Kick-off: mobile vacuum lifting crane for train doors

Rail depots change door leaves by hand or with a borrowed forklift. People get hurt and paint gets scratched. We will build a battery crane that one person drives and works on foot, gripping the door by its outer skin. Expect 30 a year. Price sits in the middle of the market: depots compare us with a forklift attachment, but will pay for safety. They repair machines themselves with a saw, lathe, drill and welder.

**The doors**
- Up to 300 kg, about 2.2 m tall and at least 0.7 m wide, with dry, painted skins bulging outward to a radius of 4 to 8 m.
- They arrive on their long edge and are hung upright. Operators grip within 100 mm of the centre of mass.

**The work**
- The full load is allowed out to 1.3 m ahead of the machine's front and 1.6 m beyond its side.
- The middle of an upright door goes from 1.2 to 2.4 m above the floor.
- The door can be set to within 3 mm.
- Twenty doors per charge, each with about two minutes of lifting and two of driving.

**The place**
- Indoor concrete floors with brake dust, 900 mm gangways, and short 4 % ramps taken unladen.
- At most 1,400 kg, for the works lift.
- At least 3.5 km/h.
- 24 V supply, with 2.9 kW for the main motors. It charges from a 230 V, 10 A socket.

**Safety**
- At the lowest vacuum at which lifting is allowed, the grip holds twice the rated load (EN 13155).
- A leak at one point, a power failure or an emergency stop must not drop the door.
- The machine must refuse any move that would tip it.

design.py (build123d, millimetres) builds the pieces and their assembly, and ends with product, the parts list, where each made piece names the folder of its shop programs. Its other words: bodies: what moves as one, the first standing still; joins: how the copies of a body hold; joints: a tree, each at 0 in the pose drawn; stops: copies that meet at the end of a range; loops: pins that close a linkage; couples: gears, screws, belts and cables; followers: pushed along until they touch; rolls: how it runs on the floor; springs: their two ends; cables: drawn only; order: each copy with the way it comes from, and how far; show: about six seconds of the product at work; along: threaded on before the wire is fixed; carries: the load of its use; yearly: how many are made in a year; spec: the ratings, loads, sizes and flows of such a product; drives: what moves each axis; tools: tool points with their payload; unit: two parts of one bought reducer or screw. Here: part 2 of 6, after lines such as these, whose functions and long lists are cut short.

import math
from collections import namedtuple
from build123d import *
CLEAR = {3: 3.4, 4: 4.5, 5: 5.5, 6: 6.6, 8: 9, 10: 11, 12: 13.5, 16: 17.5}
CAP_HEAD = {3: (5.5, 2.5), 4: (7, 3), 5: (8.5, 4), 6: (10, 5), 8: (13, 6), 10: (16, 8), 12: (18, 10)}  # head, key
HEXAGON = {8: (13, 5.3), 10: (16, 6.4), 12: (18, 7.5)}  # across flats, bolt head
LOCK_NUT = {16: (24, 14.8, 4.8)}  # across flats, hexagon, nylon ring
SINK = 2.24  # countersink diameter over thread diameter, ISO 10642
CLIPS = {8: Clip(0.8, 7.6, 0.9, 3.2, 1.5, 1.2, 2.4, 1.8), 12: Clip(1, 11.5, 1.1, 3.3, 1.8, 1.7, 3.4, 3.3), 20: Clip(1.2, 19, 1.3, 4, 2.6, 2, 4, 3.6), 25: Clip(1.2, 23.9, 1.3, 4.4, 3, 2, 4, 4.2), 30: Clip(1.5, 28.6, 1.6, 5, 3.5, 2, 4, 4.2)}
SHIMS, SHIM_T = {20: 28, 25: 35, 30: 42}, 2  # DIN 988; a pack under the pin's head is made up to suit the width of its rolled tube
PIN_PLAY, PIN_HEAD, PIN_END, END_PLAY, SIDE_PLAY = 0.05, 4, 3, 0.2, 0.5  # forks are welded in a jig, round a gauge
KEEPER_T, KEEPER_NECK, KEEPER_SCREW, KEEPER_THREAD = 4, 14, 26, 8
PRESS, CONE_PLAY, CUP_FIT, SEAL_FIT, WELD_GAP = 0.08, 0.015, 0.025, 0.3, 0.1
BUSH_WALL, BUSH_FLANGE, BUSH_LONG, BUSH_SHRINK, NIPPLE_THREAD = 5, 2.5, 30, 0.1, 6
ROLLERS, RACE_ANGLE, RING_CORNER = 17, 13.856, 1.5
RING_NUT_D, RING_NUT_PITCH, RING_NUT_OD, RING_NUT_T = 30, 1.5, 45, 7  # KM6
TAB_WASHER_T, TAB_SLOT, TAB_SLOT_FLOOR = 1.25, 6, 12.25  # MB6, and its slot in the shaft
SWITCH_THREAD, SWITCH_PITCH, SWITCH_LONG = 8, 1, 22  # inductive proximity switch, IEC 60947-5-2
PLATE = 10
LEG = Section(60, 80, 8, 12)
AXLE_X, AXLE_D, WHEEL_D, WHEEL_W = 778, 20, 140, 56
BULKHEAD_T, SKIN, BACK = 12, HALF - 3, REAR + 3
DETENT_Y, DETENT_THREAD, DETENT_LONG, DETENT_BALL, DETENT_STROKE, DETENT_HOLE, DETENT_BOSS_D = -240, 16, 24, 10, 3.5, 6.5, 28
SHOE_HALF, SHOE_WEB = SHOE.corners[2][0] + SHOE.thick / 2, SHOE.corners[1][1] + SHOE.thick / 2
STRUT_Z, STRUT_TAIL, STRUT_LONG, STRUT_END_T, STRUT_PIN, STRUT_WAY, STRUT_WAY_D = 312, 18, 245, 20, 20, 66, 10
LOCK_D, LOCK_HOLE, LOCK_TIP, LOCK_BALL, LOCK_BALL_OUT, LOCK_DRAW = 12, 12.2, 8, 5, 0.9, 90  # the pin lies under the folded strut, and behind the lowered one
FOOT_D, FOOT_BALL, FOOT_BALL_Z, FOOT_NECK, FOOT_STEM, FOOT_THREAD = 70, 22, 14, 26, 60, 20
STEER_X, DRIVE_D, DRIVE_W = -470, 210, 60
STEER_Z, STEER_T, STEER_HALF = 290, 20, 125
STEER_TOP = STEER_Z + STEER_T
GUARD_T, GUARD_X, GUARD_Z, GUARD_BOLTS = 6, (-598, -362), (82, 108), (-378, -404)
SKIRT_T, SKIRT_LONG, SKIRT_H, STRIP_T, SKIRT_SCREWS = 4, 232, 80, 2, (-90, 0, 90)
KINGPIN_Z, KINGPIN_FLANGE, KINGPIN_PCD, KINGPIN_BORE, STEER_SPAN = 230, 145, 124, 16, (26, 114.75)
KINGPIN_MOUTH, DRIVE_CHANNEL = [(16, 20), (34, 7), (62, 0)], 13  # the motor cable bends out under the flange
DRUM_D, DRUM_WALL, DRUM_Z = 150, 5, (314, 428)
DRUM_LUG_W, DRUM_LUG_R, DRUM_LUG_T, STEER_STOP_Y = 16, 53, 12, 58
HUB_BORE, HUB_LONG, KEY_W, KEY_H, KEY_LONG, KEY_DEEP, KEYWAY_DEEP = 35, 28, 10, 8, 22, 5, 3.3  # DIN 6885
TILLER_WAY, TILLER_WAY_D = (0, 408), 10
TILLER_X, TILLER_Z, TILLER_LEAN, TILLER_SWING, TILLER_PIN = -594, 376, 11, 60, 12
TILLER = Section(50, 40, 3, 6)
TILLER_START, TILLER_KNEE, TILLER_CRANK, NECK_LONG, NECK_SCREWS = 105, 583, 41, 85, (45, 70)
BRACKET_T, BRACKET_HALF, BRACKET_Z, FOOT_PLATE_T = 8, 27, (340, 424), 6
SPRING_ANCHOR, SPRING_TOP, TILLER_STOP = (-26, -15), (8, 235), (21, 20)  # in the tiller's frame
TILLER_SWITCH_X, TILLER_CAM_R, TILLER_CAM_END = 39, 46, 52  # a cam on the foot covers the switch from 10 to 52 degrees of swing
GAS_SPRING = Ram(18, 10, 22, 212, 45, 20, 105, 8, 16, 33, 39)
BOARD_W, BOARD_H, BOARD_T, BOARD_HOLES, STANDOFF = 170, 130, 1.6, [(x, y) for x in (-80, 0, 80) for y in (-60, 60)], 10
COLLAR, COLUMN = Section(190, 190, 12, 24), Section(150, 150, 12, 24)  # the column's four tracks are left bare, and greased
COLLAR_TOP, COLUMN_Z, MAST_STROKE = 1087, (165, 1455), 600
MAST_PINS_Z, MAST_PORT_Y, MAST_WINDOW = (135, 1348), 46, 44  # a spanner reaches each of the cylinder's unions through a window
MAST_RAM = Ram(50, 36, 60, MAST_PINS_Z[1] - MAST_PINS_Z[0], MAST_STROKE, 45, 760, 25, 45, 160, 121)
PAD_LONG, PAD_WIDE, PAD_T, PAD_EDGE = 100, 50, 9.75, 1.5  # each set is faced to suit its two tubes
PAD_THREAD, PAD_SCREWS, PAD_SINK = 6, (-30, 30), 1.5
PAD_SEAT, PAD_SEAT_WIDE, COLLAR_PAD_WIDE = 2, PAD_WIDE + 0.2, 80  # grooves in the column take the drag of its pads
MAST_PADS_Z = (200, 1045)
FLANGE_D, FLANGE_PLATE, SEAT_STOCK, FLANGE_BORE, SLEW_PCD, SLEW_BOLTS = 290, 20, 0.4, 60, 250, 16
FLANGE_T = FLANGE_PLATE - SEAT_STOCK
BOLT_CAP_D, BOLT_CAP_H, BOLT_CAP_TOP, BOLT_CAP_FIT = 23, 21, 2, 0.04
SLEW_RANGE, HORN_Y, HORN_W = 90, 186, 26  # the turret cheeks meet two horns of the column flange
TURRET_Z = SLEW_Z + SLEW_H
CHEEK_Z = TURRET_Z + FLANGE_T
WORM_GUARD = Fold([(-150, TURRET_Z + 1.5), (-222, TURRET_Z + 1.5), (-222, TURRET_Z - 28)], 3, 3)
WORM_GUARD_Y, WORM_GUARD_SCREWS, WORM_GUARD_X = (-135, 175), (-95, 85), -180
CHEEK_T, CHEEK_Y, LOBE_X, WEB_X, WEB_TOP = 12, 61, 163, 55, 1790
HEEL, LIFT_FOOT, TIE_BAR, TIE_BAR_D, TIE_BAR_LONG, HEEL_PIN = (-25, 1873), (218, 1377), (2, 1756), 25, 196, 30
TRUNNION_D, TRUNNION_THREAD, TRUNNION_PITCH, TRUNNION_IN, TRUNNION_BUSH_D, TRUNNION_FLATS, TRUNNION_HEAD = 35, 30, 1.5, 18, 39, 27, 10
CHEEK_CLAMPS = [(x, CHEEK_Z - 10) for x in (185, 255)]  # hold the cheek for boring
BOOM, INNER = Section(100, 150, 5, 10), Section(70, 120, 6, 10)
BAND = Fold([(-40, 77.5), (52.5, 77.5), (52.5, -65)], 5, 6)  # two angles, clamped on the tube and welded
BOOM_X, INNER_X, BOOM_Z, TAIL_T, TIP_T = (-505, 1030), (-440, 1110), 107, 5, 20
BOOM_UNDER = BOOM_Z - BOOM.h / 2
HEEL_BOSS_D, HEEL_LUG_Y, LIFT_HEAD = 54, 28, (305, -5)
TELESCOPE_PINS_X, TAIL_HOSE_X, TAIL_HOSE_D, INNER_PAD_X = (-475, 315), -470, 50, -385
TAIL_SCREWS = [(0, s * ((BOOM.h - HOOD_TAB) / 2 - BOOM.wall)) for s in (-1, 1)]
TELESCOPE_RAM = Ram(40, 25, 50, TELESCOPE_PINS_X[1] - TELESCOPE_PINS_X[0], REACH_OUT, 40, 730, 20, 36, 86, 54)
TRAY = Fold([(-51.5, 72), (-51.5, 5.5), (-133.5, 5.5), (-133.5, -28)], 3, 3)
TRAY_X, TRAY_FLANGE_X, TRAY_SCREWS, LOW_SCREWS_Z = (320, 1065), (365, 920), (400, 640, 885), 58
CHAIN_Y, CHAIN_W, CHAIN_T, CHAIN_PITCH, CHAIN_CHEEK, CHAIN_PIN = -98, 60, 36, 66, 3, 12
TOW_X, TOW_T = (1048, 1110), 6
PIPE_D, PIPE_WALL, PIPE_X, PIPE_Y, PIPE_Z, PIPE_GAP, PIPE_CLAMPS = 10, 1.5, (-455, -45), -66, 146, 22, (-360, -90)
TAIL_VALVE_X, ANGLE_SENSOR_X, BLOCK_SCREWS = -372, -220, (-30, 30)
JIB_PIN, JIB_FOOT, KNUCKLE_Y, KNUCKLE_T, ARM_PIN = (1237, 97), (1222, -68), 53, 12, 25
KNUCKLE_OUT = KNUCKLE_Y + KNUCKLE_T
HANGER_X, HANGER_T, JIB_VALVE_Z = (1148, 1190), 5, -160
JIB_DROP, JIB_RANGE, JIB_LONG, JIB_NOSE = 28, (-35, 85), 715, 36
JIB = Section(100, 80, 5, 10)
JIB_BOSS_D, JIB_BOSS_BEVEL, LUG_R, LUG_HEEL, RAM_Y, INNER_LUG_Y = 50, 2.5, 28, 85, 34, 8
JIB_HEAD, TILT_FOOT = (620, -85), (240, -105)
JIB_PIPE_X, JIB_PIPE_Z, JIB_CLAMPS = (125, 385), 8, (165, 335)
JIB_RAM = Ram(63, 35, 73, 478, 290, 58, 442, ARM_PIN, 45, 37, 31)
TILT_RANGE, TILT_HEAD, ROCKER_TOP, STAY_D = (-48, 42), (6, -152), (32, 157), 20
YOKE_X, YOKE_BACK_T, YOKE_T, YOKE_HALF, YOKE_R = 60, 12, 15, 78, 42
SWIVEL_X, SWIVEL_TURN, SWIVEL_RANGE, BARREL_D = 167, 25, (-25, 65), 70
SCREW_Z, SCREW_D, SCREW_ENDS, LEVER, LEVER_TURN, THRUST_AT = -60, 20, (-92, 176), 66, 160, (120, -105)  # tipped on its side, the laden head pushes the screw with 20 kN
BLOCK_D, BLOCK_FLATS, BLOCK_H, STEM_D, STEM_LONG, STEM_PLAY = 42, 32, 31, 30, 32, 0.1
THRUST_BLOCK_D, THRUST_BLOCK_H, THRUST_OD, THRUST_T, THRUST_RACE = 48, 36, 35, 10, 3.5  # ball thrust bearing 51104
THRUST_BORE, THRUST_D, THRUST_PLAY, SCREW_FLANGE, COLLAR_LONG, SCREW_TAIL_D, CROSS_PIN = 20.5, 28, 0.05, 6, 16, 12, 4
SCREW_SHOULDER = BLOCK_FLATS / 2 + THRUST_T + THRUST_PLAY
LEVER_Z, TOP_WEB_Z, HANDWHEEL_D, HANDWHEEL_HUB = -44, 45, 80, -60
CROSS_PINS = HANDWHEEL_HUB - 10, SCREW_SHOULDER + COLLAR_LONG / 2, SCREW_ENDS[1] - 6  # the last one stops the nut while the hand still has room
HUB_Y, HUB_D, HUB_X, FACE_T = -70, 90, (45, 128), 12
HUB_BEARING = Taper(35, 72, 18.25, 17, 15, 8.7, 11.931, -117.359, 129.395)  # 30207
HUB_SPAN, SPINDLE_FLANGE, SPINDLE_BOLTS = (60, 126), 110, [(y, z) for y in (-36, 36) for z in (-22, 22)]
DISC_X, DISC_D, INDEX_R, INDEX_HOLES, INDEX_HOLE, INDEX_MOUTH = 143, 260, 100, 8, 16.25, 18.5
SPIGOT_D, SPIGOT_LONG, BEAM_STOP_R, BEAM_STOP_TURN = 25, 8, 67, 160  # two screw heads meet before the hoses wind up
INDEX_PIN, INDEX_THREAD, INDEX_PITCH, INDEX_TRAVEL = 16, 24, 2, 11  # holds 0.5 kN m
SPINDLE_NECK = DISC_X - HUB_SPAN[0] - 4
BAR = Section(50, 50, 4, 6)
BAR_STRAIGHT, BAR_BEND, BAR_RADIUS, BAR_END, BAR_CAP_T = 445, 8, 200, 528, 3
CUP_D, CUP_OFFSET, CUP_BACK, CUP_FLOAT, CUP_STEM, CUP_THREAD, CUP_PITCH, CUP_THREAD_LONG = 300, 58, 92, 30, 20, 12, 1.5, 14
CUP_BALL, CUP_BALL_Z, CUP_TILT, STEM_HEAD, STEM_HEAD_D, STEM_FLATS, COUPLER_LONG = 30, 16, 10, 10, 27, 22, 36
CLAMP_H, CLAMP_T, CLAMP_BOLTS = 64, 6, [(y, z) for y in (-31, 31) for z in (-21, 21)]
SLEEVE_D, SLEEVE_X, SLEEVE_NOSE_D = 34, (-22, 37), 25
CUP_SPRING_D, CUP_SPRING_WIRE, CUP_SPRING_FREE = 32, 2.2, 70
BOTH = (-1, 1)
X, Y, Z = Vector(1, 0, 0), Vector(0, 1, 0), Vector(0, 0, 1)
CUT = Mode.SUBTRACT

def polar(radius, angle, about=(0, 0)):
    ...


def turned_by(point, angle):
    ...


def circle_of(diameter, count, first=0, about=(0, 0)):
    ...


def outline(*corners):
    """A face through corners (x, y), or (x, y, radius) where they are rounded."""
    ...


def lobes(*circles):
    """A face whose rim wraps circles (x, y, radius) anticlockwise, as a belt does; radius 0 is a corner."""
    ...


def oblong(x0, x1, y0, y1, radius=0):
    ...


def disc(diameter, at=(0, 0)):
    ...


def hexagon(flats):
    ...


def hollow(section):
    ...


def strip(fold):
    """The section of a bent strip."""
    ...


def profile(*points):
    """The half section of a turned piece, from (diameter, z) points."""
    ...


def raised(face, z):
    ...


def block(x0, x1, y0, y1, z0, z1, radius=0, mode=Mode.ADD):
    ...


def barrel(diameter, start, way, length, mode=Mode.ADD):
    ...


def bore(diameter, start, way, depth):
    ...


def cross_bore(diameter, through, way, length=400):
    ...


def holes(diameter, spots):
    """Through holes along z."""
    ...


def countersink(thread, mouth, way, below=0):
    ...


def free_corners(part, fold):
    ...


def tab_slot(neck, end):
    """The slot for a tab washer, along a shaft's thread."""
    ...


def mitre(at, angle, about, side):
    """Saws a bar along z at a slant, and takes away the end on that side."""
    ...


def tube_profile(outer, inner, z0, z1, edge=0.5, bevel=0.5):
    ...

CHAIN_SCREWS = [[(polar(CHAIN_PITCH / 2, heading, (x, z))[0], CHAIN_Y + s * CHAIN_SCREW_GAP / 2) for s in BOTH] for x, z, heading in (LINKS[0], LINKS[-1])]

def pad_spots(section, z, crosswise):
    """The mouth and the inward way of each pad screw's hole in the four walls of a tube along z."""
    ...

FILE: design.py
def make_drum_hub():
    rim = DRUM_D - 2 * (DRUM_WALL + WELD_GAP)
    with BuildPart() as part:
        revolve(profile((HUB_BORE + 2, 0), (50, 0), (50, 8), (rim - 2, 8), (rim, 9), (rim, HUB_LONG - 1), (rim - 2, HUB_LONG), (HUB_BORE + 2, HUB_LONG), (HUB_BORE, HUB_LONG - 1), (HUB_BORE, 1)), Axis.Z)
        block(0, HUB_BORE / 2 + KEYWAY_DEEP, -KEY_W / 2, KEY_W / 2, 0, HUB_LONG, mode=CUT)
    return part.part


def make_drum():
    with BuildPart() as part:
        extrude(raised(disc(DRUM_D), DRUM_Z[0]), DRUM_Z[1] - DRUM_Z[0])
        bore(DRUM_D - 2 * DRUM_WALL, (0, 0, 0), Z, DRUM_Z[1])
        bore(TILLER_WAY_D, (0, *TILLER_WAY), -X, DRUM_D)
    return part.part


def make_drum_lug():
    with BuildPart() as part:
        with BuildSketch():
            add(oblong(DRUM_LUG_R, DRUM_D, -DRUM_LUG_W / 2, DRUM_LUG_W / 2, 2))
            Circle(DRUM_D / 2 - DRUM_WALL, mode=Mode.INTERSECT)
        extrude(amount=DRUM_LUG_T)
    return part.part


def make_guard_side():
    (rear, front), (low, high) = GUARD_X, GUARD_Z
    with BuildPart() as part:
        extrude(outline((rear, low), (front, low, 3), (front, STEER_TOP + 2, 5), (-420, STEER_TOP + 2, 8), (rear, high)), GUARD_T)
        extrude(outline((-418, 236, 4), (-532, high, 4), (-418, high, 4)), GUARD_T, mode=CUT)
        holes(CLEAR[8], [(x, STEER_Z + STEER_T / 2) for x in GUARD_BOLTS])
        holes(6, [((rear + front) / 2 + x, (low + high) / 2) for x in SKIRT_SCREWS])
    return part.part


def make_guard_bar():
    half = (GUARD_Z[1] - GUARD_Z[0]) / 2
    with BuildPart() as part:
        extrude(oblong(-STEER_HALF - GUARD_T, STEER_HALF + GUARD_T, -half, half), GUARD_T)
        holes(6, [(y, 0) for y in SKIRT_SCREWS])
    return part.part


def make_guard_skirt():
    with BuildPart() as part:
        extrude(oblong(-SKIRT_LONG / 2 - 6, SKIRT_LONG / 2 + 6, 11 - SKIRT_H, 11, 2), SKIRT_T)
        holes(CLEAR[6], [(x, 0) for x in SKIRT_SCREWS])
    return part.part


def make_skirt_strip():
    with BuildPart() as part:
        extrude(oblong(-SKIRT_LONG / 2, SKIRT_LONG / 2, -12, 12, 3), STRIP_T)
        holes(CLEAR[6], [(x, 0) for x in SKIRT_SCREWS])
    return part.part


def make_tiller_lug():
    base = STEER_X - math.sqrt((DRUM_D / 2) ** 2 - BRACKET_HALF**2) - TILLER_X
    anchor, stop = turned_by(SPRING_ANCHOR, TILLER_LEAN), turned_by(TILLER_STOP, TILLER_LEAN)
    with BuildPart() as part:
        extrude(lobes((base, BRACKET_Z[0] - TILLER_Z, 0), (base, BRACKET_Z[1] - TILLER_Z, 0), (*stop, 17), (0, 0, 22), (*anchor, 14)), BRACKET_T)
        holes(TILLER_PIN, [(0, 0), stop])
        holes(GAS_SPRING.pin, [anchor])
        holes(SWITCH_THREAD, [(TILLER_SWITCH_X, 0)])
    return part.part


def make_tiller_foot():
    front, horn = TILLER_STOP[0] - TILLER_PIN / 2, turned_by(TILLER_STOP, -TILLER_SWING)[1] - TILLER_PIN / 2
    side, last = TILLER.w / 2 - TILLER.r, -TILLER_LEAN - TILLER_CAM_END
    cam = (*polar(22, last), 3), (*polar(TILLER_CAM_R, last), 2), (*polar(TILLER_CAM_R + 2, last + 22), 40), (TILLER_CAM_R - 2, horn, 2)
    with BuildPart() as part:
        extrude(outline((-16, cam[0][1], 16), *cam, (front, horn, 3), (front, 60), (side, TILLER_START), (side, TILLER_START + 45, 4), (-side, TILLER_START + 45, 4), (-side, TILLER_START), (-16, 60)), FOOT_PLATE_T)
        holes(TILLER_PIN, [(0, 0)])
    return part.part


def make_tiller_tube():
    with BuildPart() as part:
        extrude(raised(hollow(TILLER), TILLER_START), TILLER_KNEE)
        mitre(TILLER_KNEE, -TILLER_CRANK / 2, Axis.Y, 1)
        cross_bore(GAS_SPRING.pin, (SPRING_TOP[0], 0, SPRING_TOP[1]), Y)
    return part.part


def make_tiller_neck():
    with BuildPart() as part:
        extrude(raised(hollow(TILLER), NECK_LONG), -NECK_LONG - TILLER.w)
        mitre(0, TILLER_CRANK / 2, Axis.Y, -1)
        for z in NECK_SCREWS:
            bore(CLEAR[6], Z * z, -X, TILLER.w)
    return part.part


# Pins and bushes


def pin(diameter, grip, beyond=PIN_END):
    """A headed pin with a circlip groove behind its grip."""
    clip, shank, groove = CLIPS[diameter], diameter - PIN_PLAY, grip + END_PLAY
    end = groove + clip.slot + beyond
    with BuildPart() as part:
        revolve(profile((0, -PIN_HEAD), (diameter + 4, -PIN_HEAD), (diameter + 6, 1 - PIN_HEAD), (diameter + 6, 0), (shank, 0), (shank, groove), (clip.groove, groove), (clip.groove, groove + clip.slot), (shank, groove + clip.slot), (shank, end - 1), (shank - 2, end), (0, end)), Axis.Z)
    return part.part


def kept_pin(diameter, grip):
    """A plain pin that a keeper plate holds by a groove at its near end, so that it is fitted and drawn from one side."""
    shank, groove = diameter - PIN_PLAY, -KEEPER_T - END_PLAY
    with BuildPart() as part:
        revolve(profile((0, groove - PIN_HEAD), (shank - 2, groove - PIN_HEAD), (shank, groove - PIN_HEAD + 1), (shank, groove), (KEEPER_NECK, groove), (KEEPER_NECK, 0), (shank, 0), (shank, grip - 1), (shank - 2, grip), (0, grip)), Axis.Z)
    return part.part


def make_keeper_plate():
    notch = (KEEPER_NECK + 2 * END_PLAY) / 2
    with BuildPart() as part:
        extrude(lobes((-13, -2, 2), (13, -2, 2), (0, KEEPER_SCREW, 9)), KEEPER_T)
        extrude(lobes((0, -KEEPER_NECK, notch), (0, 0, notch)), KEEPER_T, mode=CUT)
        holes(CLEAR[KEEPER_THREAD], [(0, KEEPER_SCREW)])
    return part.part


def make_axle():
    return kept_pin(AXLE_D, LEG.w + 2 * PLATE + 2)


def make_strut_pin():
    return pin(STRUT_PIN, 2 * SHOE_HALF)


def make_tiller_pin():
    return pin(TILLER_PIN, 2 * (BRACKET_HALF + BRACKET_T))


def make_anchor_pin():
    return pin(GAS_SPRING.pin, 2 * (BRACKET_HALF + BRACKET_T))


def make_eye_pin():
    return pin(GAS_SPRING.pin, TILLER.h)


def make_mast_foot_pin():
    return kept_pin(MAST_RAM.pin, COLLAR.w - 2)


def make_mast_head_pin():
    return pin(MAST_RAM.pin, COLUMN.h + SHIM_T)


def make_heel_pin():
    return pin(HEEL_PIN, 2 * (CHEEK_Y + CHEEK_T))


def make_trunnion_pin():
    """Screwed up to its shoulder in the cylinder's block, it turns in a bush in the cheek and loads the cheek in its own plane."""
    journal, neck, back = TRUNNION_D - PIN_PLAY, TRUNNION_THREAD - 2.5, CHEEK_T + 2
    with BuildPart() as part:
        revolve(profile((0, -back), (journal, -back), (journal, -0.5), (journal - 1, 0), (neck, 0), (neck, 3), (TRUNNION_THREAD, 3), (TRUNNION_THREAD, TRUNNION_IN - 1.25), (neck, TRUNNION_IN), (0, TRUNNION_IN)), Axis.Z)
        extrude(raised(hexagon(TRUNNION_FLATS), -back), -TRUNNION_HEAD)
    return part.part


def make_lift_pin():
    return pin(HEEL_PIN, BOOM.w + 2 * PLATE + SHIM_T)


def make_telescope_foot_pin():
    return pin(TELESCOPE_RAM.pin, BOOM.w + SHIM_T)


def make_telescope_head_pin():
    return pin(TELESCOPE_RAM.pin, INNER.w + SHIM_T)


def make_arm_pin():
    return pin(ARM_PIN, 2 * KNUCKLE_OUT)


def make_lug_pin():
    return pin(ARM_PIN, JIB.w / 2 + PLATE - INNER_LUG_Y, 2)


def make_swivel_pin():
    return pin(ARM_PIN, 2 * (YOKE_HALF + YOKE_T))


def bush(diameter):
    """Its bore is turned large by what it closes when pressed in."""
    inner, outer, flange = diameter + BUSH_SHRINK, diameter + 2 * BUSH_WALL + PRESS, diameter + 19
    with BuildPart() as part:
        revolve(profile((inner + 1, -BUSH_FLANGE), (flange, -BUSH_FLANGE), (flange, 0), (outer, 0), (outer, BUSH_LONG - 1), (outer - 1, BUSH_LONG), (inner + 1, BUSH_LONG), (inner, BUSH_LONG - 0.5), (inner, 0.5 - BUSH_FLANGE)), Axis.Z)
    return part.part


def make_heel_bush():
    return bush(HEEL_PIN)


def make_arm_bush():
    return bush(ARM_PIN)


def boss(outer, pin_d, gap, bevel=0.5):
    """A welded boss that, with a bush's flange at each end, fills a fork of that gap; grease goes in between the bushes."""
    half = gap / 2 - BUSH_FLANGE - SIDE_PLAY
    with BuildPart() as part:
        revolve(tube_profile(outer - 2 * WELD_GAP, pin_d + 2 * BUSH_WALL, -half, half, bevel=bevel), Axis.Z)
        bore(NIPPLE_THREAD, (0, 0, 0), -X, outer)
    return part.part


def make_heel_boss():
    return boss(HEEL_BOSS_D, HEEL_PIN, 2 * CHEEK_Y)


def make_jib_boss():
    """Its bevels take the welds, clear of the faces on which the bushes seat."""
    return boss(JIB_BOSS_D, ARM_PIN, 2 * KNUCKLE_Y, JIB_BOSS_BEVEL)


def make_swivel_barrel():
    return boss(BARREL_D, ARM_PIN, 2 * YOKE_HALF)


def make_eye_spacer():
    with BuildPart() as part:
        revolve(tube_profile(34, ARM_PIN + 0.25, 0, KNUCKLE_Y + RAM_Y - JIB_RAM.foot_w / 2 - 1), Axis.Z)
    return part.part


# Mast and turret


def make_column():
    with BuildPart() as part:
        extrude(hollow(COLUMN), COLUMN_Z[1] - COLUMN_Z[0])
        cross_bore(MAST_RAM.pin, Z * (MAST_PINS_Z[1] - COLUMN_Z[0]), Y)
        for mouth, way in pad_spots(COLUMN, MAST_PADS_Z[0] - COLUMN_Z[0], True):
            bore(PAD_THREAD, mouth, way, COLUMN.wall)
        with Locations(Z * (MAST_PADS_Z[0] - COLUMN_Z[0])), PolarLocations(COLUMN.w / 2, 4):
            Box(2 * PAD_SEAT, COLUMN.h, PAD_SEAT_WIDE, mode=CUT)
    return part.part


def tapped_pad(wide, thick):
    with BuildPart() as part:
        Box(PAD_LONG, wide, thick, align=(Align.CENTER, Align.CENTER, Align.MIN))
        chamfer(part.faces().sort_by(Axis.Z)[-1].edges(), PAD_EDGE)
        holes(PAD_THREAD, [(x, 0) for x in PAD_SCREWS])
    return part.part


def make_collar_pad():
    return tapped_pad(COLLAR_PAD_WIDE, PAD_T - PAD_SEAT)


def make_mouth_pad():
    return tapped_pad(PAD_WIDE, PAD_T)


def make_heel_pad():
    with BuildPart() as part:
        Box(PAD_LONG, PAD_WIDE, PAD_T, align=(Align.CENTER, Align.CENTER, Align.MIN))
        chamfer(part.faces().sort_by(Axis.Z)[-1].edges(), PAD_EDGE)
        holes(CLEAR[PAD_THREAD], [(x, 0) for x in PAD_SCREWS])
        for x in PAD_SCREWS:
            countersink(PAD_THREAD, (x, 0, PAD_T), -Z, PAD_SINK)
    return part.part


def make_column_flange():
    face = -CHEEK_Y - CHEEK_T
    with BuildPart() as part:
        extrude(disc(FLANGE_D), FLANGE_T)
        for s in BOTH:
            extrude(outline((face, s * 45), (face, s * HORN_Y, 3), (face - HORN_W, s * HORN_Y, 8), (-135, s * 45)), FLANGE_T)
        fillet(part.edges().filter_by(Axis.Z).filter_by(lambda edge: edge.center().X < 0 and math.isclose(math.hypot(edge.center().X, edge.center().Y), FLANGE_D / 2) and abs(edge.center().Y) > 1), 6)
        holes(FLANGE_BORE, [(0, 0)])
        holes(CLEAR[12], circle_of(SLEW_PCD, SLEW_BOLTS))
    return part.part


def make_worm_guard():
    with BuildPart() as part:
        extrude(raised(strip(WORM_GUARD), -WORM_GUARD_Y[1]), WORM_GUARD_Y[1] - WORM_GUARD_Y[0])
        fillet(free_corners(part, WORM_GUARD), 8)
        for y in WORM_GUARD_SCREWS:
            cross_bore(CLEAR[6], (WORM_GUARD_X, TURRET_Z, -y), Y, 20)
    return part.part


def make_turret_base():
    outer = CHEEK_Y + CHEEK_T + 0.5
    with BuildPart() as part:
        extrude(lobes((0, 0, FLANGE_D / 2), (272, -outer - 10, 0), (272, outer + 10, 0)), FLANGE_T)
        block(LOBE_X - 1, 300, -outer, outer, 0, FLANGE_T, mode=CUT)
        holes(FLANGE_BORE, [(-20, 0)])
        holes(CLEAR[12], circle_of(SLEW_PCD, SLEW_BOLTS))
    return part.part


def make_turret_cheek():
    with BuildPart() as part:
        extrude(outline((-100, CHEEK_Z), (LOBE_X, CHEEK_Z), (LOBE_X, 1320, 56), (280, 1320, 56), (298, 1500, 600), (290, 1690, 230), (120, 1828, 600), (-5, 1912, 50), (-66, 1912, 36)), CHEEK_T)
        holes(HEEL_PIN, [HEEL])
        holes(TRUNNION_BUSH_D, [LIFT_FOOT])
        holes(TIE_BAR_D + 2 * WELD_GAP, [TIE_BAR])
        holes(CLEAR[6], CHEEK_CLAMPS)
    return part.part


def make_bolt_cap():
    with BuildPart() as part:
        Cylinder(BOLT_CAP_D / 2, BOLT_CAP_H, align=(Align.CENTER, Align.CENTER, Align.MIN))
        chamfer(part.edges().sort_by(Axis.Z)[-1], BOLT_CAP_TOP)
        bore(CAP_HEAD[12][0] - BOLT_CAP_FIT, (0, 0, 0), Z, BOLT_CAP_H - BOLT_CAP_TOP)
    return part.part


def make_turret_web():
    with BuildPart() as part:
        extrude(oblong(-CHEEK_Y, CHEEK_Y, CHEEK_Z, WEB_TOP), PLATE)
    return part.part


def make_tie_bar():
    with BuildPart() as part:
        extrude(disc(TIE_BAR_D), TIE_BAR_LONG / 2, both=True)
    return part.part


# Boom; along each tube, x is to the left and y is up


def make_outer_boom():
    with BuildPart() as part:
        extrude(raised(hollow(BOOM), BOOM_X[0]), BOOM_X[1] - BOOM_X[0])
        cross_bore(TELESCOPE_RAM.pin, Z * TELESCOPE_PINS_X[0], X)
        bore(TAIL_HOSE_D, Z * TAIL_HOSE_X, -Y, BOOM.h)
        for mouth, way in pad_spots(BOOM, BOOM_X[1] - PAD_LONG / 2, False):
            bore(CLEAR[PAD_THREAD], mouth, way, BOOM.wall)
        for x in (*TRAY_SCREWS, *[TAIL_VALVE_X + step for step in BLOCK_SCREWS]):
            bore(5, (0, LOW_SCREWS_Z - BOOM_Z, x), -X, BOOM.w)
        for step in BLOCK_SCREWS:
            bore(5, (0, LOW_SCREWS_Z - BOOM_Z, ANGLE_SENSOR_X + step), X, BOOM.w)
        for x in PIPE_CLAMPS:
            bore(5, (0, PIPE_Z - BOOM_Z, x), -X, BOOM.w)
    return part.part


def make_mouth_band():
    with BuildPart() as part:
        extrude(strip(BAND), PAD_LONG / 2, both=True)
        for mouth, way in pad_spots(BOOM, 0, False):
            if way.X + way.Y < 0:
                bore(CLEAR[PAD_THREAD], mouth, -way, BAND.thick)
                countersink(PAD_THREAD, mouth - way * BAND.thick, way)
    return part.part


def make_tail_plate():
    """It comes off to reach the telescope cylinder's valve and hoses."""
    with BuildPart() as part:
        extrude(oblong(-BOOM.w / 2, BOOM.w / 2, -BOOM.h / 2, BOOM.h / 2, BOOM.r), TAIL_T)
        holes(CLEAR[6], TAIL_SCREWS)
    return part.part


def make_heel_lug():
    with BuildPart() as part:
        extrude(lobes((-145, BOOM_UNDER, 0), (-145, BOOM_UNDER - 8, 0), (0, 0, 44), (110, BOOM_UNDER - 8, 0), (110, BOOM_UNDER, 0)), BULKHEAD_T)
        holes(HEEL_BOSS_D, [(0, 0)])
    return part.part


def make_lift_lug():
    with BuildPart() as part:
        extrude(lobes((*LIFT_HEAD, 36), (345, 104, 4), (262, 104, 4), (288, 30, 30)), PLATE)
        holes(HEEL_PIN, [LIFT_HEAD])
    return part.part


def make_chain_tray():
    with BuildPart() as part:
        extrude(raised(strip(TRAY), TRAY_X[0]), TRAY_X[1] - TRAY_X[0])
        for ends in zip(TRAY_X, TRAY_FLANGE_X):
            block(CHAIN_Y + CHAIN_W / 2, 0, 0, BOOM.h, *sorted(ends), mode=CUT)
        for x in TRAY_SCREWS:
            cross_bore(CLEAR[5], (-BOOM.w / 2, LOW_SCREWS_Z, x), X, 20)
        for x, y in CHAIN_SCREWS[0]:
            cross_bore(CLEAR[6], (y, 0, x), Y, 30)
    return part.part


def pipe(ends):
    with BuildPart() as part:
        extrude(disc(PIPE_D), ends[1] - ends[0])
        holes(PIPE_D - 2 * PIPE_WALL, [(0, 0)])
    return part.part


def make_oil_pipe():
    return pipe(PIPE_X)


def make_jib_pipe():
    return pipe(JIB_PIPE_X)


def make_inner_boom():
    with BuildPart() as part:
        extrude(raised(hollow(INNER), INNER_X[0]), INNER_X[1] - INNER_X[0])
        cross_bore(TELESCOPE_RAM.pin, Z * TELESCOPE_PINS_X[1], X)
        for mouth, way in pad_spots(INNER, INNER_PAD_X, False):
            bore(PAD_THREAD, mouth, way, INNER.wall)
    return part.part


def make_tip_plate():
    with BuildPart() as part:
        extrude(oblong(-KNUCKLE_OUT, KNUCKLE_OUT, -70, 70, 3), TIP_T)
        holes(PLATE + 2, [(0, 0)])  # vent
    return part.part


def make_tow_arm():
    with BuildPart() as part:
        extrude(outline((TOW_X[0], -INNER.w / 2), (TOW_X[0], -BOOM.w / 2), (TOW_X[0] + 28, CHAIN_Y + CHAIN_W / 2), (TOW_X[0] + 28, CHAIN_Y - CHAIN_W / 2, 5), (TOW_X[1], CHAIN_Y - CHAIN_W / 2, 5), (TOW_X[1], -INNER.w / 2)), TOW_T)
        holes(CLEAR[6], CHAIN_SCREWS[1])
    return part.part


def make_knuckle_cheek():
    root = INNER_X[1] + TIP_T
    with BuildPart() as part:
        extrude(lobes((root, BOOM_Z - 70, 0), (INNER_X[1], BOOM_Z - 70, 0), (INNER_X[1] + 15, -50, 15), (*JIB_FOOT, 32), (1212, -10, 0), (*JIB_PIN, 42), (1203, 198, 16), (1165, BOOM_Z + 70, 0), (root, BOOM_Z + 70, 0)), KNUCKLE_T)
        holes(ARM_PIN, [JIB_PIN, JIB_FOOT])
    return part.part


def make_valve_hanger():
    with BuildPart() as part:
        extrude(oblong(*HANGER_X, JIB_VALVE_Z - 30, 0, 5), HANGER_T)
        holes(5, [(sum(HANGER_X) / 2, JIB_VALVE_Z + s * 14) for s in BOTH])
    return part.part


# Jib and head


def make_jib_tube():
    with BuildPart() as part:
        extrude(raised(hollow(JIB), -JIB_NOSE), JIB_LONG + 2 * JIB_NOSE)
        for z in (0, JIB_LONG):
            cross_bore(JIB_BOSS_D, Z * z, X)
        for z in JIB_CLAMPS:
            bore(5, (0, JIB_PIPE_Z, z), -X, JIB.w)
    return part.part


def lug(*corners):
    """A lug round its pin, up to the corners of its root."""
    with BuildPart() as part:
        extrude(lobes((0, 0, LUG_R), *[(x, z, 0) for x, z in corners]), PLATE)
        holes(ARM_PIN, [(0, 0)])
    return part.part


def make_jib_outer_lug():
    top, under = -8 - JIB_HEAD[1], -JIB.h / 2 - JIB_HEAD[1]
    return lug((LUG_R, top), (-LUG_HEEL, top), (-LUG_HEEL, under + JIB.r), (-LUG_R - 5, under - 3))


def make_jib_inner_lug():
    under = -JIB.h / 2 - JIB_HEAD[1]
    return lug((LUG_HEEL, under), (-LUG_R, under))


def make_tilt_outer_lug():
    top = 15 - TILT_FOOT[1]
    return lug((LUG_R, top), (-LUG_R, top))


def make_tilt_inner_lug():
    under = -JIB.h / 2 - TILT_FOOT[1]
    return lug((LUG_R, under), (-LUG_HEEL, under))


def make_rocker():
    with BuildPart() as part:
        extrude(lobes((*TILT_HEAD, 24), (YOKE_X - 12, -YOKE_HALF - YOKE_T, 0), (YOKE_X, -YOKE_HALF - YOKE_T, 0), (YOKE_X, YOKE_HALF + YOKE_T, 0), (*ROCKER_TOP, 21), (0, 0, 40)), KNUCKLE_T)
        holes(ARM_PIN, [(0, 0), TILT_HEAD])
        holes(STAY_D + 2 * WELD_GAP, [ROCKER_TOP])
    return part.part


def make_rocker_stay():
    with BuildPart() as part:
        extrude(disc(STAY_D), KNUCKLE_OUT + 4, both=True)
    return part.part


def make_yoke_back():
    with BuildPart() as part:
        extrude(oblong(-KNUCKLE_OUT, KNUCKLE_OUT, -YOKE_HALF - YOKE_T, YOKE_HALF + YOKE_T), YOKE_BACK_T)
    return part.part


def make_yoke_top():
    root, half = YOKE_X + YOKE_BACK_T, KNUCKLE_OUT
    with BuildPart() as part:
        extrude(lobes((root, half, 0), (root, -half, 0), (SWIVEL_X, 0, YOKE_R)), YOKE_T)
        holes(ARM_PIN, [(SWIVEL_X, 0)])
    return part.part


def make_yoke_bottom():
    root, half = YOKE_X + YOKE_BACK_T, KNUCKLE_OUT
    with BuildPart() as part:
        extrude(lobes((root, half, 0), (root, -half, 0), (*THRUST_AT, 29), (155, -50, 0), (SWIVEL_X, 0, YOKE_R)), YOKE_T)
        holes(ARM_PIN, [(SWIVEL_X, 0)])
        holes(BLOCK_D, [THRUST_AT])
    return part.part


def make_stem_boss():
    with BuildPart() as part:
        revolve(tube_profile(BLOCK_D - 2 * WELD_GAP, STEM_D, 0, STEM_LONG), Axis.Z)
    return part.part


def swivel_block(head, tall, cross_hole, high):
    """A block with flats, on a stem with a circlip groove; the screw crosses it so far from the stem's shoulder."""
    clip, stem, groove = CLIPS[STEM_D], STEM_D - STEM_PLAY, STEM_LONG + END_PLAY
    end = groove + clip.slot + PIN_END
    with BuildPart() as part:
        revolve(profile((0, -tall), (head - 2, -tall), (head, 1 - tall), (head, 0), (stem, 0), (stem, groove), (clip.groove, groove), (clip.groove, groove + clip.slot), (stem, groove + clip.slot), (stem, end - 1), (stem - 2, end), (0, end)), Axis.Z)
        for s in BOTH:
            block(s * BLOCK_FLATS / 2, s * head, -head, head, -tall, 0, mode=CUT)
        cross_bore(cross_hole, Z * -high, X)
    return part.part


def make_thrust_block():
    return swivel_block(THRUST_BLOCK_D, THRUST_BLOCK_H, THRUST_BORE, SCREW_Z + YOKE_HALF)


def make_screw_nut():
    return swivel_block(BLOCK_D, BLOCK_H, SCREW_D, LEVER_Z - SCREW_Z)


def make_swivel_screw():
    """Its flange and the collar bear on the thrust block, each through a ball thrust bearing."""
    (tail, tip), end, flange, root = SCREW_ENDS, SCREW_TAIL_D - PIN_PLAY, -SCREW_SHOULDER - SCREW_FLANGE, SCREW_D - 3.5
    with BuildPart() as part:
        revolve(profile((0, tail), (end - 2, tail), (end, tail + 1), (end, HANDWHEEL_HUB), (SCREW_D, HANDWHEEL_HUB), (SCREW_D, flange), (THRUST_D, flange), (THRUST_D, -SCREW_SHOULDER), (SCREW_D, -SCREW_SHOULDER), (SCREW_D, tip - 1.75), (root, tip), (0, tip)), Axis.Z)
        for z in CROSS_PINS:
            cross_bore(CROSS_PIN, Z * z, X)
    return part.part


def make_screw_collar():
    """Screwed up to take out the end play, then pinned."""
    half = COLLAR_LONG / 2
    with BuildPart() as part:
        revolve(profile((SCREW_D, -half), (THRUST_D - 1, -half), (THRUST_D, 0.5 - half), (THRUST_D, half - 0.5), (THRUST_D - 1, half), (SCREW_D, half)), Axis.Z)
        cross_bore(CROSS_PIN, (0, 0, 0), X)
    return part.part


def make_swivel_lever():
    face = HUB_X[1] - FACE_T
    with BuildPart() as part:
        extrude(lobes((*polar(LEVER, LEVER_TURN), 27), (-0.5, 0, 46), (38, -30, 0), (face, -24, 0), (face, 15, 0), (0.5, 0, 46)), YOKE_T)
        holes(BARREL_D, [(0, 0)])
        holes(BLOCK_D, [polar(LEVER, LEVER_TURN)])
    return part.part


def make_swivel_web():
    face = HUB_X[1] - FACE_T
    with BuildPart() as part:
        extrude(lobes((0, 0, 46), (HUB_X[0] + 10, HUB_Y - 10, 8), (face, HUB_Y - 18, 0), (face, 15, 0)), PLATE)
        holes(BARREL_D, [(0, 0)])
    return part.part


def make_face_plate():
    with BuildPart() as part:
        extrude(outline((-35, -126, 10), (35, -126, 10), (88, -60, 10), (88, 70, 10), (35, 126, 10), (-35, 126, 10), (-58, 95, 10), (-58, -95, 10)), FACE_T)
        holes(HUB_D, [(0, 0)])
        holes(INDEX_THREAD, [(0, -INDEX_R)])
        holes(10, [(BEAM_STOP_R, 0)])
    return part.part


def make_hub():
    (low, high), seat, outer = HUB_X, HUB_BEARING.outer - CUP_FIT, HUB_D - 2 * WELD_GAP
    first, second = HUB_SPAN[0] + HUB_BEARING.wide, HUB_SPAN[1] - HUB_BEARING.wide
    with BuildPart() as part:
        revolve(profile((seat + 2, low), (outer - 2, low), (outer, low + 1), (outer, high - 1), (outer - 2, high), (seat + 2, high), (seat, high - 1), (seat, second), (seat - 8, second), (seat - 8, first), (seat, first), (seat, low + 1)), Axis.Z)
    return part.part


def make_spindle():
    seat, front, spigot = HUB_BEARING.bore - CONE_PLAY, DISC_X - HUB_SPAN[1], SPIGOT_D - PIN_PLAY
    thread, end = SPINDLE_NECK, SPINDLE_NECK + 14
    with BuildPart() as part:
        revolve(profile((0, -SPIGOT_LONG), (spigot - 2, -SPIGOT_LONG), (spigot, 1 - SPIGOT_LONG), (spigot, 0), (SPINDLE_FLANGE - 2, 0), (SPINDLE_FLANGE, 1), (SPINDLE_FLANGE, 12), (SPINDLE_FLANGE - 2, 13), (45, 13), (45, front), (seat, front), (seat, thread - 1), (seat - 2, thread),
                        (RING_NUT_D - 2.5, thread), (RING_NUT_D - 2.5, thread + 4), (RING_NUT_D, thread + 4), (RING_NUT_D, end - 1.5), (RING_NUT_D - 3, end), (0, end)), Axis.Z)
        holes(10, SPINDLE_BOLTS)
        tab_slot(thread, end)
    return part.part


# Suction bar


def make_index_disc():
    with BuildPart() as part:
        extrude(disc(DISC_D), PLATE)
        holes(SPIGOT_D, [(0, 0)])
        with Locations(Rot(180, 0, 0)), PolarLocations(INDEX_R, INDEX_HOLES):
            CounterSinkHole(INDEX_HOLE / 2, INDEX_MOUTH / 2, counter_sink_angle=90)
        holes(10, [polar(BEAM_STOP_R, BEAM_STOP_TURN)])
        holes(CLEAR[10], SPINDLE_BOLTS)
    return part.part


def along_bar(distance):
    """A place on the bar's middle line, beyond or between its two bends; x points at the door."""
    side, beyond = math.copysign(1, distance), abs(distance) - BAR_STRAIGHT - math.radians(BAR_BEND) * BAR_RADIUS
    if abs(distance) <= BAR_STRAIGHT:
        return Pos(0, 0, distance)
    return Pos(BAR_RADIUS, 0, side * BAR_STRAIGHT) * Rot(0, side * BAR_BEND, 0) * Pos(-BAR_RADIUS, 0, side * beyond)


BAR_HALF = BAR_STRAIGHT + math.radians(BAR_BEND) * BAR_RADIUS + BAR_END


def make_suction_bar():
    with BuildPart() as part:
        extrude(raised(hollow(BAR), -BAR_STRAIGHT), 2 * BAR_STRAIGHT)
        for s in BOTH:
            revolve(raised(hollow(BAR), s * BAR_STRAIGHT), Axis((BAR_RADIUS, 0, s * BAR_STRAIGHT), Y * s), BAR_BEND)
            extrude(along_bar(s * BAR_HALF) * hollow(BAR), -s * BAR_END)
    return part.part


def make_bar_cap():
    with BuildPart() as part:
        extrude(oblong(-BAR.w / 2, BAR.w / 2, -BAR.h / 2, BAR.h / 2, BAR.r), BAR_CAP_T)
        holes(4, [(0, 0)])  # vent
    return part.part


def make_cup_holder():
    with BuildPart() as part:
        extrude(lobes((-36, CLAMP_H / 2 - 6, 6), (-36, 6 - CLAMP_H / 2, 6), (36, 6 - CLAMP_H / 2, 6), (CUP_OFFSET, 0, 26), (36, CLAMP_H / 2 - 6, 6)), PLATE)
        holes(8, CLAMP_BOLTS)
        holes(SLEEVE_D, [(CUP_OFFSET, 0)])
    return part.part


def make_cup_clamp():
    with BuildPart() as part:
        extrude(oblong(-42, 42, -CLAMP_H / 2, CLAMP_H / 2, 6), CLAMP_T)
        holes(CLEAR[8], CLAMP_BOLTS)
    return part.part


def make_cup_sleeve():
    """Its nose centres the spring and stops the cup."""
    (tail, seat), nose, outer = SLEEVE_X, CUP_BACK - CUP_FLOAT, SLEEVE_D - 2 * WELD_GAP
    with BuildPart() as part:
        revolve(profile((CUP_STEM + 1, tail), (outer - 1, tail), (outer, tail + 0.5), (outer, seat), (SLEEVE_NOSE_D, seat), (SLEEVE_NOSE_D, nose - 0.5), (SLEEVE_NOSE_D - 1, nose), (CUP_STEM + 1, nose), (CUP_STEM, nose - 0.5), (CUP_STEM, tail + 0.5)), Axis.Z)
    return part.part


def make_cup_stem():
    """Hollow: the vacuum goes through it, from the coupler at its head to the cup's ball stud."""
    head, shank, way = SLEEVE_X[0], CUP_STEM - 0.08, CUP_THREAD - CUP_PITCH
    tail = head - STEM_HEAD
    with BuildPart() as part:
        revolve(profile((way, tail), (STEM_HEAD_D - 2, tail), (STEM_HEAD_D, tail + 1), (STEM_HEAD_D, head), (shank, head), (shank, CUP_BACK - 0.5), (shank - 1, CUP_BACK), (way, CUP_BACK)), Axis.Z)
        for s, end in zip(BOTH, (CUP_BACK, tail)):
            bore(CUP_THREAD, Z * end, Z * s, CUP_THREAD_LONG + 1)
            block(s * STEM_FLATS / 2, s * STEM_HEAD_D, -STEM_HEAD_D, STEM_HEAD_D, tail, head, mode=CUT)
    return part.part


def make_cup_spring():
    with BuildPart() as part:
        extrude(disc(CUP_SPRING_D), CUP_BACK - SLEEVE_X[1])
        holes(CUP_SPRING_D - 2 * CUP_SPRING_WIRE, [(0, 0)])
    return part.part


# Standard parts


def screw(kind, thread, length):
    """ISO 4762 cap, ISO 7380 button, ISO 10642 flat or ISO 4017 hexagon head; the shank points down."""
    tip = [(0, -length), (0.8 * thread, -length), (thread, 0.1 * thread - length)]
    with BuildPart() as part:
        if kind == "cap":
            (head, key), top = CAP_HEAD[thread], thread
            revolve(profile(*tip, (thread, 0), (head, 0), (head, 0.9 * top), (head - 0.2 * top, top), (0, top)), Axis.Z)
        elif kind == "button":
            head, key, top = 1.75 * thread + (0.75 if thread == 5 else 0), 0.64 * thread, 0.55 * thread
            revolve(profile(*tip, (thread, 0), (head, 0), (head, 0.15 * top), (0.8 * head, 0.65 * top), (0.5 * head, top), (0, top)), Axis.Z)
        elif kind == "flat":
            key, top = 0.64 * thread, 0
            revolve(profile(*tip, (thread, (1 - SINK) * thread / 2), (SINK * thread, 0), (0, 0)), Axis.Z)
        else:
            revolve(profile(*tip, (thread, 0), (0, 0)), Axis.Z)
            extrude(hexagon(HEXAGON[thread][0]), HEXAGON[thread][1])
        if kind != "hexagon":
            extrude(raised(hexagon(key), top), -0.4 * thread, mode=CUT)
    return part.part


def nut(thread, flats, high):
    with BuildPart() as part:
        extrude(hexagon(flats), high)
        holes(thread, [(0, 0)])
    return part.part

def ring(outer, inner, z0, z1):
    with BuildPart() as part:
        extrude(raised(disc(outer), z0), z1 - z0)
        if inner:
            holes(inner, [(0, 0)])
    return part.part


def lock_nut(thread):
    """ISO 7040, with its nylon ring."""
    flats, high, crown = LOCK_NUT[thread]
    with BuildPart() as part:
        extrude(hexagon(flats), high)
        revolve(profile((0, high), (0.94 * flats, high), (0.94 * flats, high + 0.63 * crown), (0.8 * flats, high + crown), (0, high + crown)), Axis.Z)
        holes(thread, [(0, 0)])
    return part.part


def circlip(shaft):
    clip = CLIPS[shaft]
    inner, eye = clip.groove / 2, (clip.gap + clip.wide) / 2
    with BuildPart() as part:
        with BuildSketch():
            add(disc(clip.groove + 1.6 * clip.back, (0, 0.2 * clip.back)))
            add(oblong(-eye - clip.wide / 2, eye + clip.wide / 2, -clip.groove, -0.6 * inner))
            Circle(inner + clip.lug, mode=Mode.INTERSECT)
            Circle(inner, mode=CUT)
            add(oblong(-clip.gap / 2, clip.gap / 2, -shaft, 0), mode=CUT)
        extrude(amount=clip.thick)
        holes(clip.hole, [(s * eye, -math.sqrt((inner + clip.lug - clip.hole) ** 2 - eye**2)) for s in BOTH])
    return part.part


def make_tab_washer():
    """One of its outer tabs is bent into a slot of the nut"""
    with BuildPart() as part:
        with BuildSketch():
            Circle(19)
            with PolarLocations(21, 13):
                Rectangle(6.5, 5)
            Circle(RING_NUT_D / 2 + 0.1, mode=CUT)
            add(oblong(TAB_SLOT_FLOOR + 0.25, 17, -2.5, 2.5))
        extrude(amount=TAB_WASHER_T)
    return part.part


def make_thrust_balls():
    """The shaft washer of a ball thrust bearing, with its caged balls."""
    with BuildPart() as part:
        revolve(profile((26, THRUST_RACE), (29, THRUST_RACE), (THRUST_OD - 1, 4.2), (THRUST_OD - 1, 5.8), (30, 6.5), (THRUST_OD - 0.2, 6.5), (THRUST_OD - 0.2, THRUST_T), (SCREW_D, THRUST_T), (SCREW_D, 6.5), (25, 6.5), (21, 5.8), (21, 4.2)), Axis.Z)
    return part.part


def make_cross_pin():
    with BuildPart() as part:
        revolve(profile((2.4, -24), (3.2, -24), (CROSS_PIN, -23.25), (CROSS_PIN, -0.75), (3.2, 0), (2.4, 0)), Axis.Z)
        block(-0.24, 0.24, -2, 0, -24, 0, mode=CUT)
    return part.part


def make_grease_nipple():
    with BuildPart() as part:
        revolve(profile((0, -5.5), (4.8, -5.5), (NIPPLE_THREAD, -4.9), (NIPPLE_THREAD, 3), (4.9, 4.4), (4.9, 5.8), (6.5, 6.8), (6.5, 7.9), (3.2, 10.5), (0, 10.5)), Axis.Z)
        extrude(Rot(0, 0, 30) * hexagon(7), 3)
        bore(2, Z * 10, Z, 0.5)
        with Locations((0, 0, 9.6)):
            Sphere(0.9)
        bore(2.5, Z * -5.5, Z, 8.5)
    return part.part


def make_screw_plug():
    with BuildPart() as part:
        revolve(profile((0, -8), (SWITCH_THREAD - 1, -8), (SWITCH_THREAD, -7.5), (SWITCH_THREAD, 0), (12, 0), (12, 3), (0, 3)), Axis.Z)
        extrude(raised(hexagon(4), 3), -5, mode=CUT)
    return part.part


def make_screw_foot():
    """The ball stud of a levelling foot, drawn from the ball's centre."""
    with BuildPart() as part:
        Sphere(FOOT_BALL / 2)
        revolve(profile((0, 0), (14, 0), (14, FOOT_NECK - 1), (FOOT_THREAD, FOOT_NECK - 1), (FOOT_THREAD, FOOT_NECK + FOOT_STEM - 2), (16, FOOT_NECK + FOOT_STEM), (0, FOOT_NECK + FOOT_STEM)), Axis.Z)
        extrude(raised(hexagon(30), FOOT_NECK), -10)
    return part.part


def make_foot_pad():
    with BuildPart() as part:
        revolve(profile((0, -FOOT_BALL_Z), (FOOT_D, -FOOT_BALL_Z), (FOOT_D, 6 - FOOT_BALL_Z), (30, 4.5), (0, 4.5)), Axis.Z)
        Sphere(FOOT_BALL / 2 + 0.05, mode=CUT)
    return part.part


def make_lock_pin():
    tip = 2 * SHOE_HALF + LOCK_TIP
    with BuildPart() as part:
        revolve(profile((0, -13), (20, -13), (22, -12), (22, -9), (10, -7), (10, -3), (17, -3), (17, 0), (LOCK_D, 0), (LOCK_D, tip - 1.5), (LOCK_D - 3, tip), (0, tip)), Axis.Z)
        bore(LOCK_BALL + 0.1, Z * (2 * SHOE_HALF + LOCK_BALL / 2), X, LOCK_D)
    return part.part


def make_lock_ball():
    with BuildPart() as part:
        with Locations(((LOCK_D - LOCK_BALL) / 2 + LOCK_BALL_OUT, 0, 2 * SHOE_HALF + LOCK_BALL / 2)):
            Sphere(LOCK_BALL / 2)
    return part.part


def make_earth_stud():
    with BuildPart() as part:
        revolve(profile((0, 0), (7.5, 0), (7.5, 1), (5.3, 1), (5.3, 2), (6, 2), (6, 11.4), (4.8, 12), (0, 12)), Axis.Z)
    return part.part


def make_earth_lug():
    with BuildPart() as part:
        extrude(raised(lobes((0, 0, 6), (14, -2, 0), (14, 2, 0)), 1), 1)
        barrel(4.6, (10, 0, 3.4), X, 8)
        holes(6.4, [(0, 0)])
    return part.part


def make_detent_body():
    end, room = DETENT_THREAD - 2.56, DETENT_BALL + 0.1
    with BuildPart() as part:
        revolve(profile((0, -DETENT_LONG), (end, -DETENT_LONG), (DETENT_THREAD, 1.28 - DETENT_LONG), (DETENT_THREAD, -1.28), (end, 0), (9.88, 0), (9.88, -0.6), (room, -0.6), (room, -15), (0, -15)), Axis.Z)
        block(-DETENT_THREAD, DETENT_THREAD, -1.25, 1.25, -DETENT_LONG, 3 - DETENT_LONG, mode=CUT)
    return part.part


def make_detent_ball():
    with BuildPart() as part:
        with Locations((0, 0, DETENT_STROKE - DETENT_BALL / 2)):
            Sphere(DETENT_BALL / 2)
    return part.part


def make_ring_nut():
    with BuildPart() as part:
        revolve(tube_profile(RING_NUT_OD, RING_NUT_D, 0, RING_NUT_T), Axis.Z)
        with PolarLocations(RING_NUT_OD / 2, 4):
            Box(4, 5, 3 * RING_NUT_T, mode=CUT)
    return part.part


def bearing_cup(size):
    low, high = (0.04 + (z - size.apex) * math.tan(math.radians(RACE_ANGLE)) for z in (0, size.cup))
    with BuildPart() as part:
        revolve(Plane.XZ * outline((low, 0), (size.outer / 2, 0, RING_CORNER), (size.outer / 2, size.cup), (high, size.cup)), Axis.Z)
    return part.part


def bearing_cone(size):
    """The inner ring with its rollers and cage."""
    taper, long = math.radians(RACE_ANGLE - size.lean), 0.68 * size.cone
    low, high, front = size.wide - 0.87 * size.cone, size.wide - 0.19 * size.cone, size.wide - size.cone
    small, large = ((z - size.apex) * math.tan(math.radians(size.lean) - taper) + 0.05 for z in (low, high))
    cage, flare, rib = (size.bore + size.outer) / 4 + 0.2 * size.roller, 0.41 * size.cone * math.tan(math.radians(size.lean)), 0.12 * size.roller
    with BuildPart() as part:
        with Locations((0, 0, (low + high) / 2)):
            Cone(cage - flare, cage + flare, 0.82 * size.cone)
            Cone(cage - flare - rib, cage + flare - rib, 0.82 * size.cone, mode=CUT)
        with Locations(*[Rot(0, 0, 360 * k / ROLLERS) * Pos(0, 0, size.apex) * Rot(0, size.lean, 0) * Pos(0, 0, size.pitch) for k in range(ROLLERS)]):
            Cone((size.pitch - long / 2) * math.tan(taper), (size.pitch + long / 2) * math.tan(taper), long)
        revolve(Plane.XZ * outline((size.bore / 2, front), (small + rib, front), (small + rib, low), (small, low), (large, high), (large + 0.35 * size.roller, high), (large + 0.35 * size.roller, size.wide), (size.bore / 2, size.wide, RING_CORNER)), Axis.Z)
    return part.part


def grommet(hole, inner, thick):
    lip = hole + 0.4 * (hole - inner)
    with BuildPart() as part:
        revolve(profile((inner, -2), (lip, -2), (lip, 0), (hole, 0), (hole, thick), (lip, thick), (lip, thick + 2), (inner, thick + 2)), Axis.Z)
    return part.part


def make_standoff():
    with BuildPart() as part:
        extrude(hexagon(5.5), STANDOFF)
        barrel(3, (0, 0, 0), -Z, 6)
        bore(3, Z * STANDOFF, -Z, 7)
    return part.part


def make_parallel_key():
    with BuildPart() as part:
        with BuildSketch():
            SlotOverall(KEY_LONG, KEY_W)
        extrude(amount=KEY_H)
    return part.part


# Bought units


def make_wheel_centre():
    half = WHEEL_W / 2
    with BuildPart() as part:
        revolve(profile((47, -half), (60, -half), (62, -7), (104, -7), (106, -half), (WHEEL_D - 22, -half), (WHEEL_D - 22, half), (106, half), (104, 7), (62, 7), (60, half), (47, half)), Axis.Z)
    return part.part


def make_wheel_bearings():
    half = LEG.w / 2 - SIDE_PLAY
    with BuildPart() as part:
        revolve(profile((AXLE_D, -half), (28, -half), (28, 2 - half), (47, 2 - half), (47, 16 - half), (28, 16 - half), (28, half - 16), (47, half - 16), (47, half - 2), (28, half - 2), (28, half), (AXLE_D, half)), Axis.Z)
    return part.part


def tyre(outer, inner, wide):
    with BuildPart() as part:
        revolve(Plane.XZ * outline((inner / 2, -wide / 2), (outer / 2, -wide / 2, 5), (outer / 2, wide / 2, 5), (inner / 2, wide / 2)), Axis.Z)
    return part.part


def make_drive_gear_case():
    """Drawn about the wheel's axle, which lies along y."""
    top = KINGPIN_Z - DRIVE_D / 2
    with BuildPart() as part:
        barrel(KINGPIN_FLANGE, Z * (top - 16), Z, 16)
        extrude(Plane.XZ.offset(-DRIVE_W / 2 - 4) * lobes((0, 0, 78), (32, top - 15, 0), (-32, top - 15, 0)), -28)
        extrude(Plane.XZ.offset(DRIVE_W / 2 + 4) * lobes((0, 0, 58), (30, top - 15, 0), (-30, top - 15, 0)), 14)
        barrel(50, Y * (-DRIVE_W / 2 - 5), Y, DRIVE_W + 10)
        for x, y in circle_of(KINGPIN_PCD, 4, 45):
            bore(10, (x, y, top), -Z, 14)
        extrude(raised(lobes((0, -KINGPIN_FLANGE, DRIVE_CHANNEL / 2), (0, 0, DRIVE_CHANNEL / 2)), top), -DRIVE_CHANNEL, mode=CUT)  # for the cable
    return part.part


def make_drive_motor():
    with BuildPart() as part:
        revolve(profile((0, 0), (112, 0), (112, 6), (106, 6), (106, 30), (98, 34), (80, 34), (80, 46), (74, 49), (0, 49)), Axis.Z)  # the smaller drum is the brake
        block(-18, 18, 45, 70, 2, 30, 3)
    return part.part


def make_drive_hub():
    half = DRIVE_W / 2
    with BuildPart() as part:
        revolve(profile((50.1, -half - 3.8), (84, -half - 3.8), (90, -14), (146, -14), (150, -half), (DRIVE_D - 40, -half), (DRIVE_D - 40, half), (150, half), (146, 14), (90, 14), (84, half + 3.8), (50.1, half + 3.8)), Axis.Z)
    return part.part
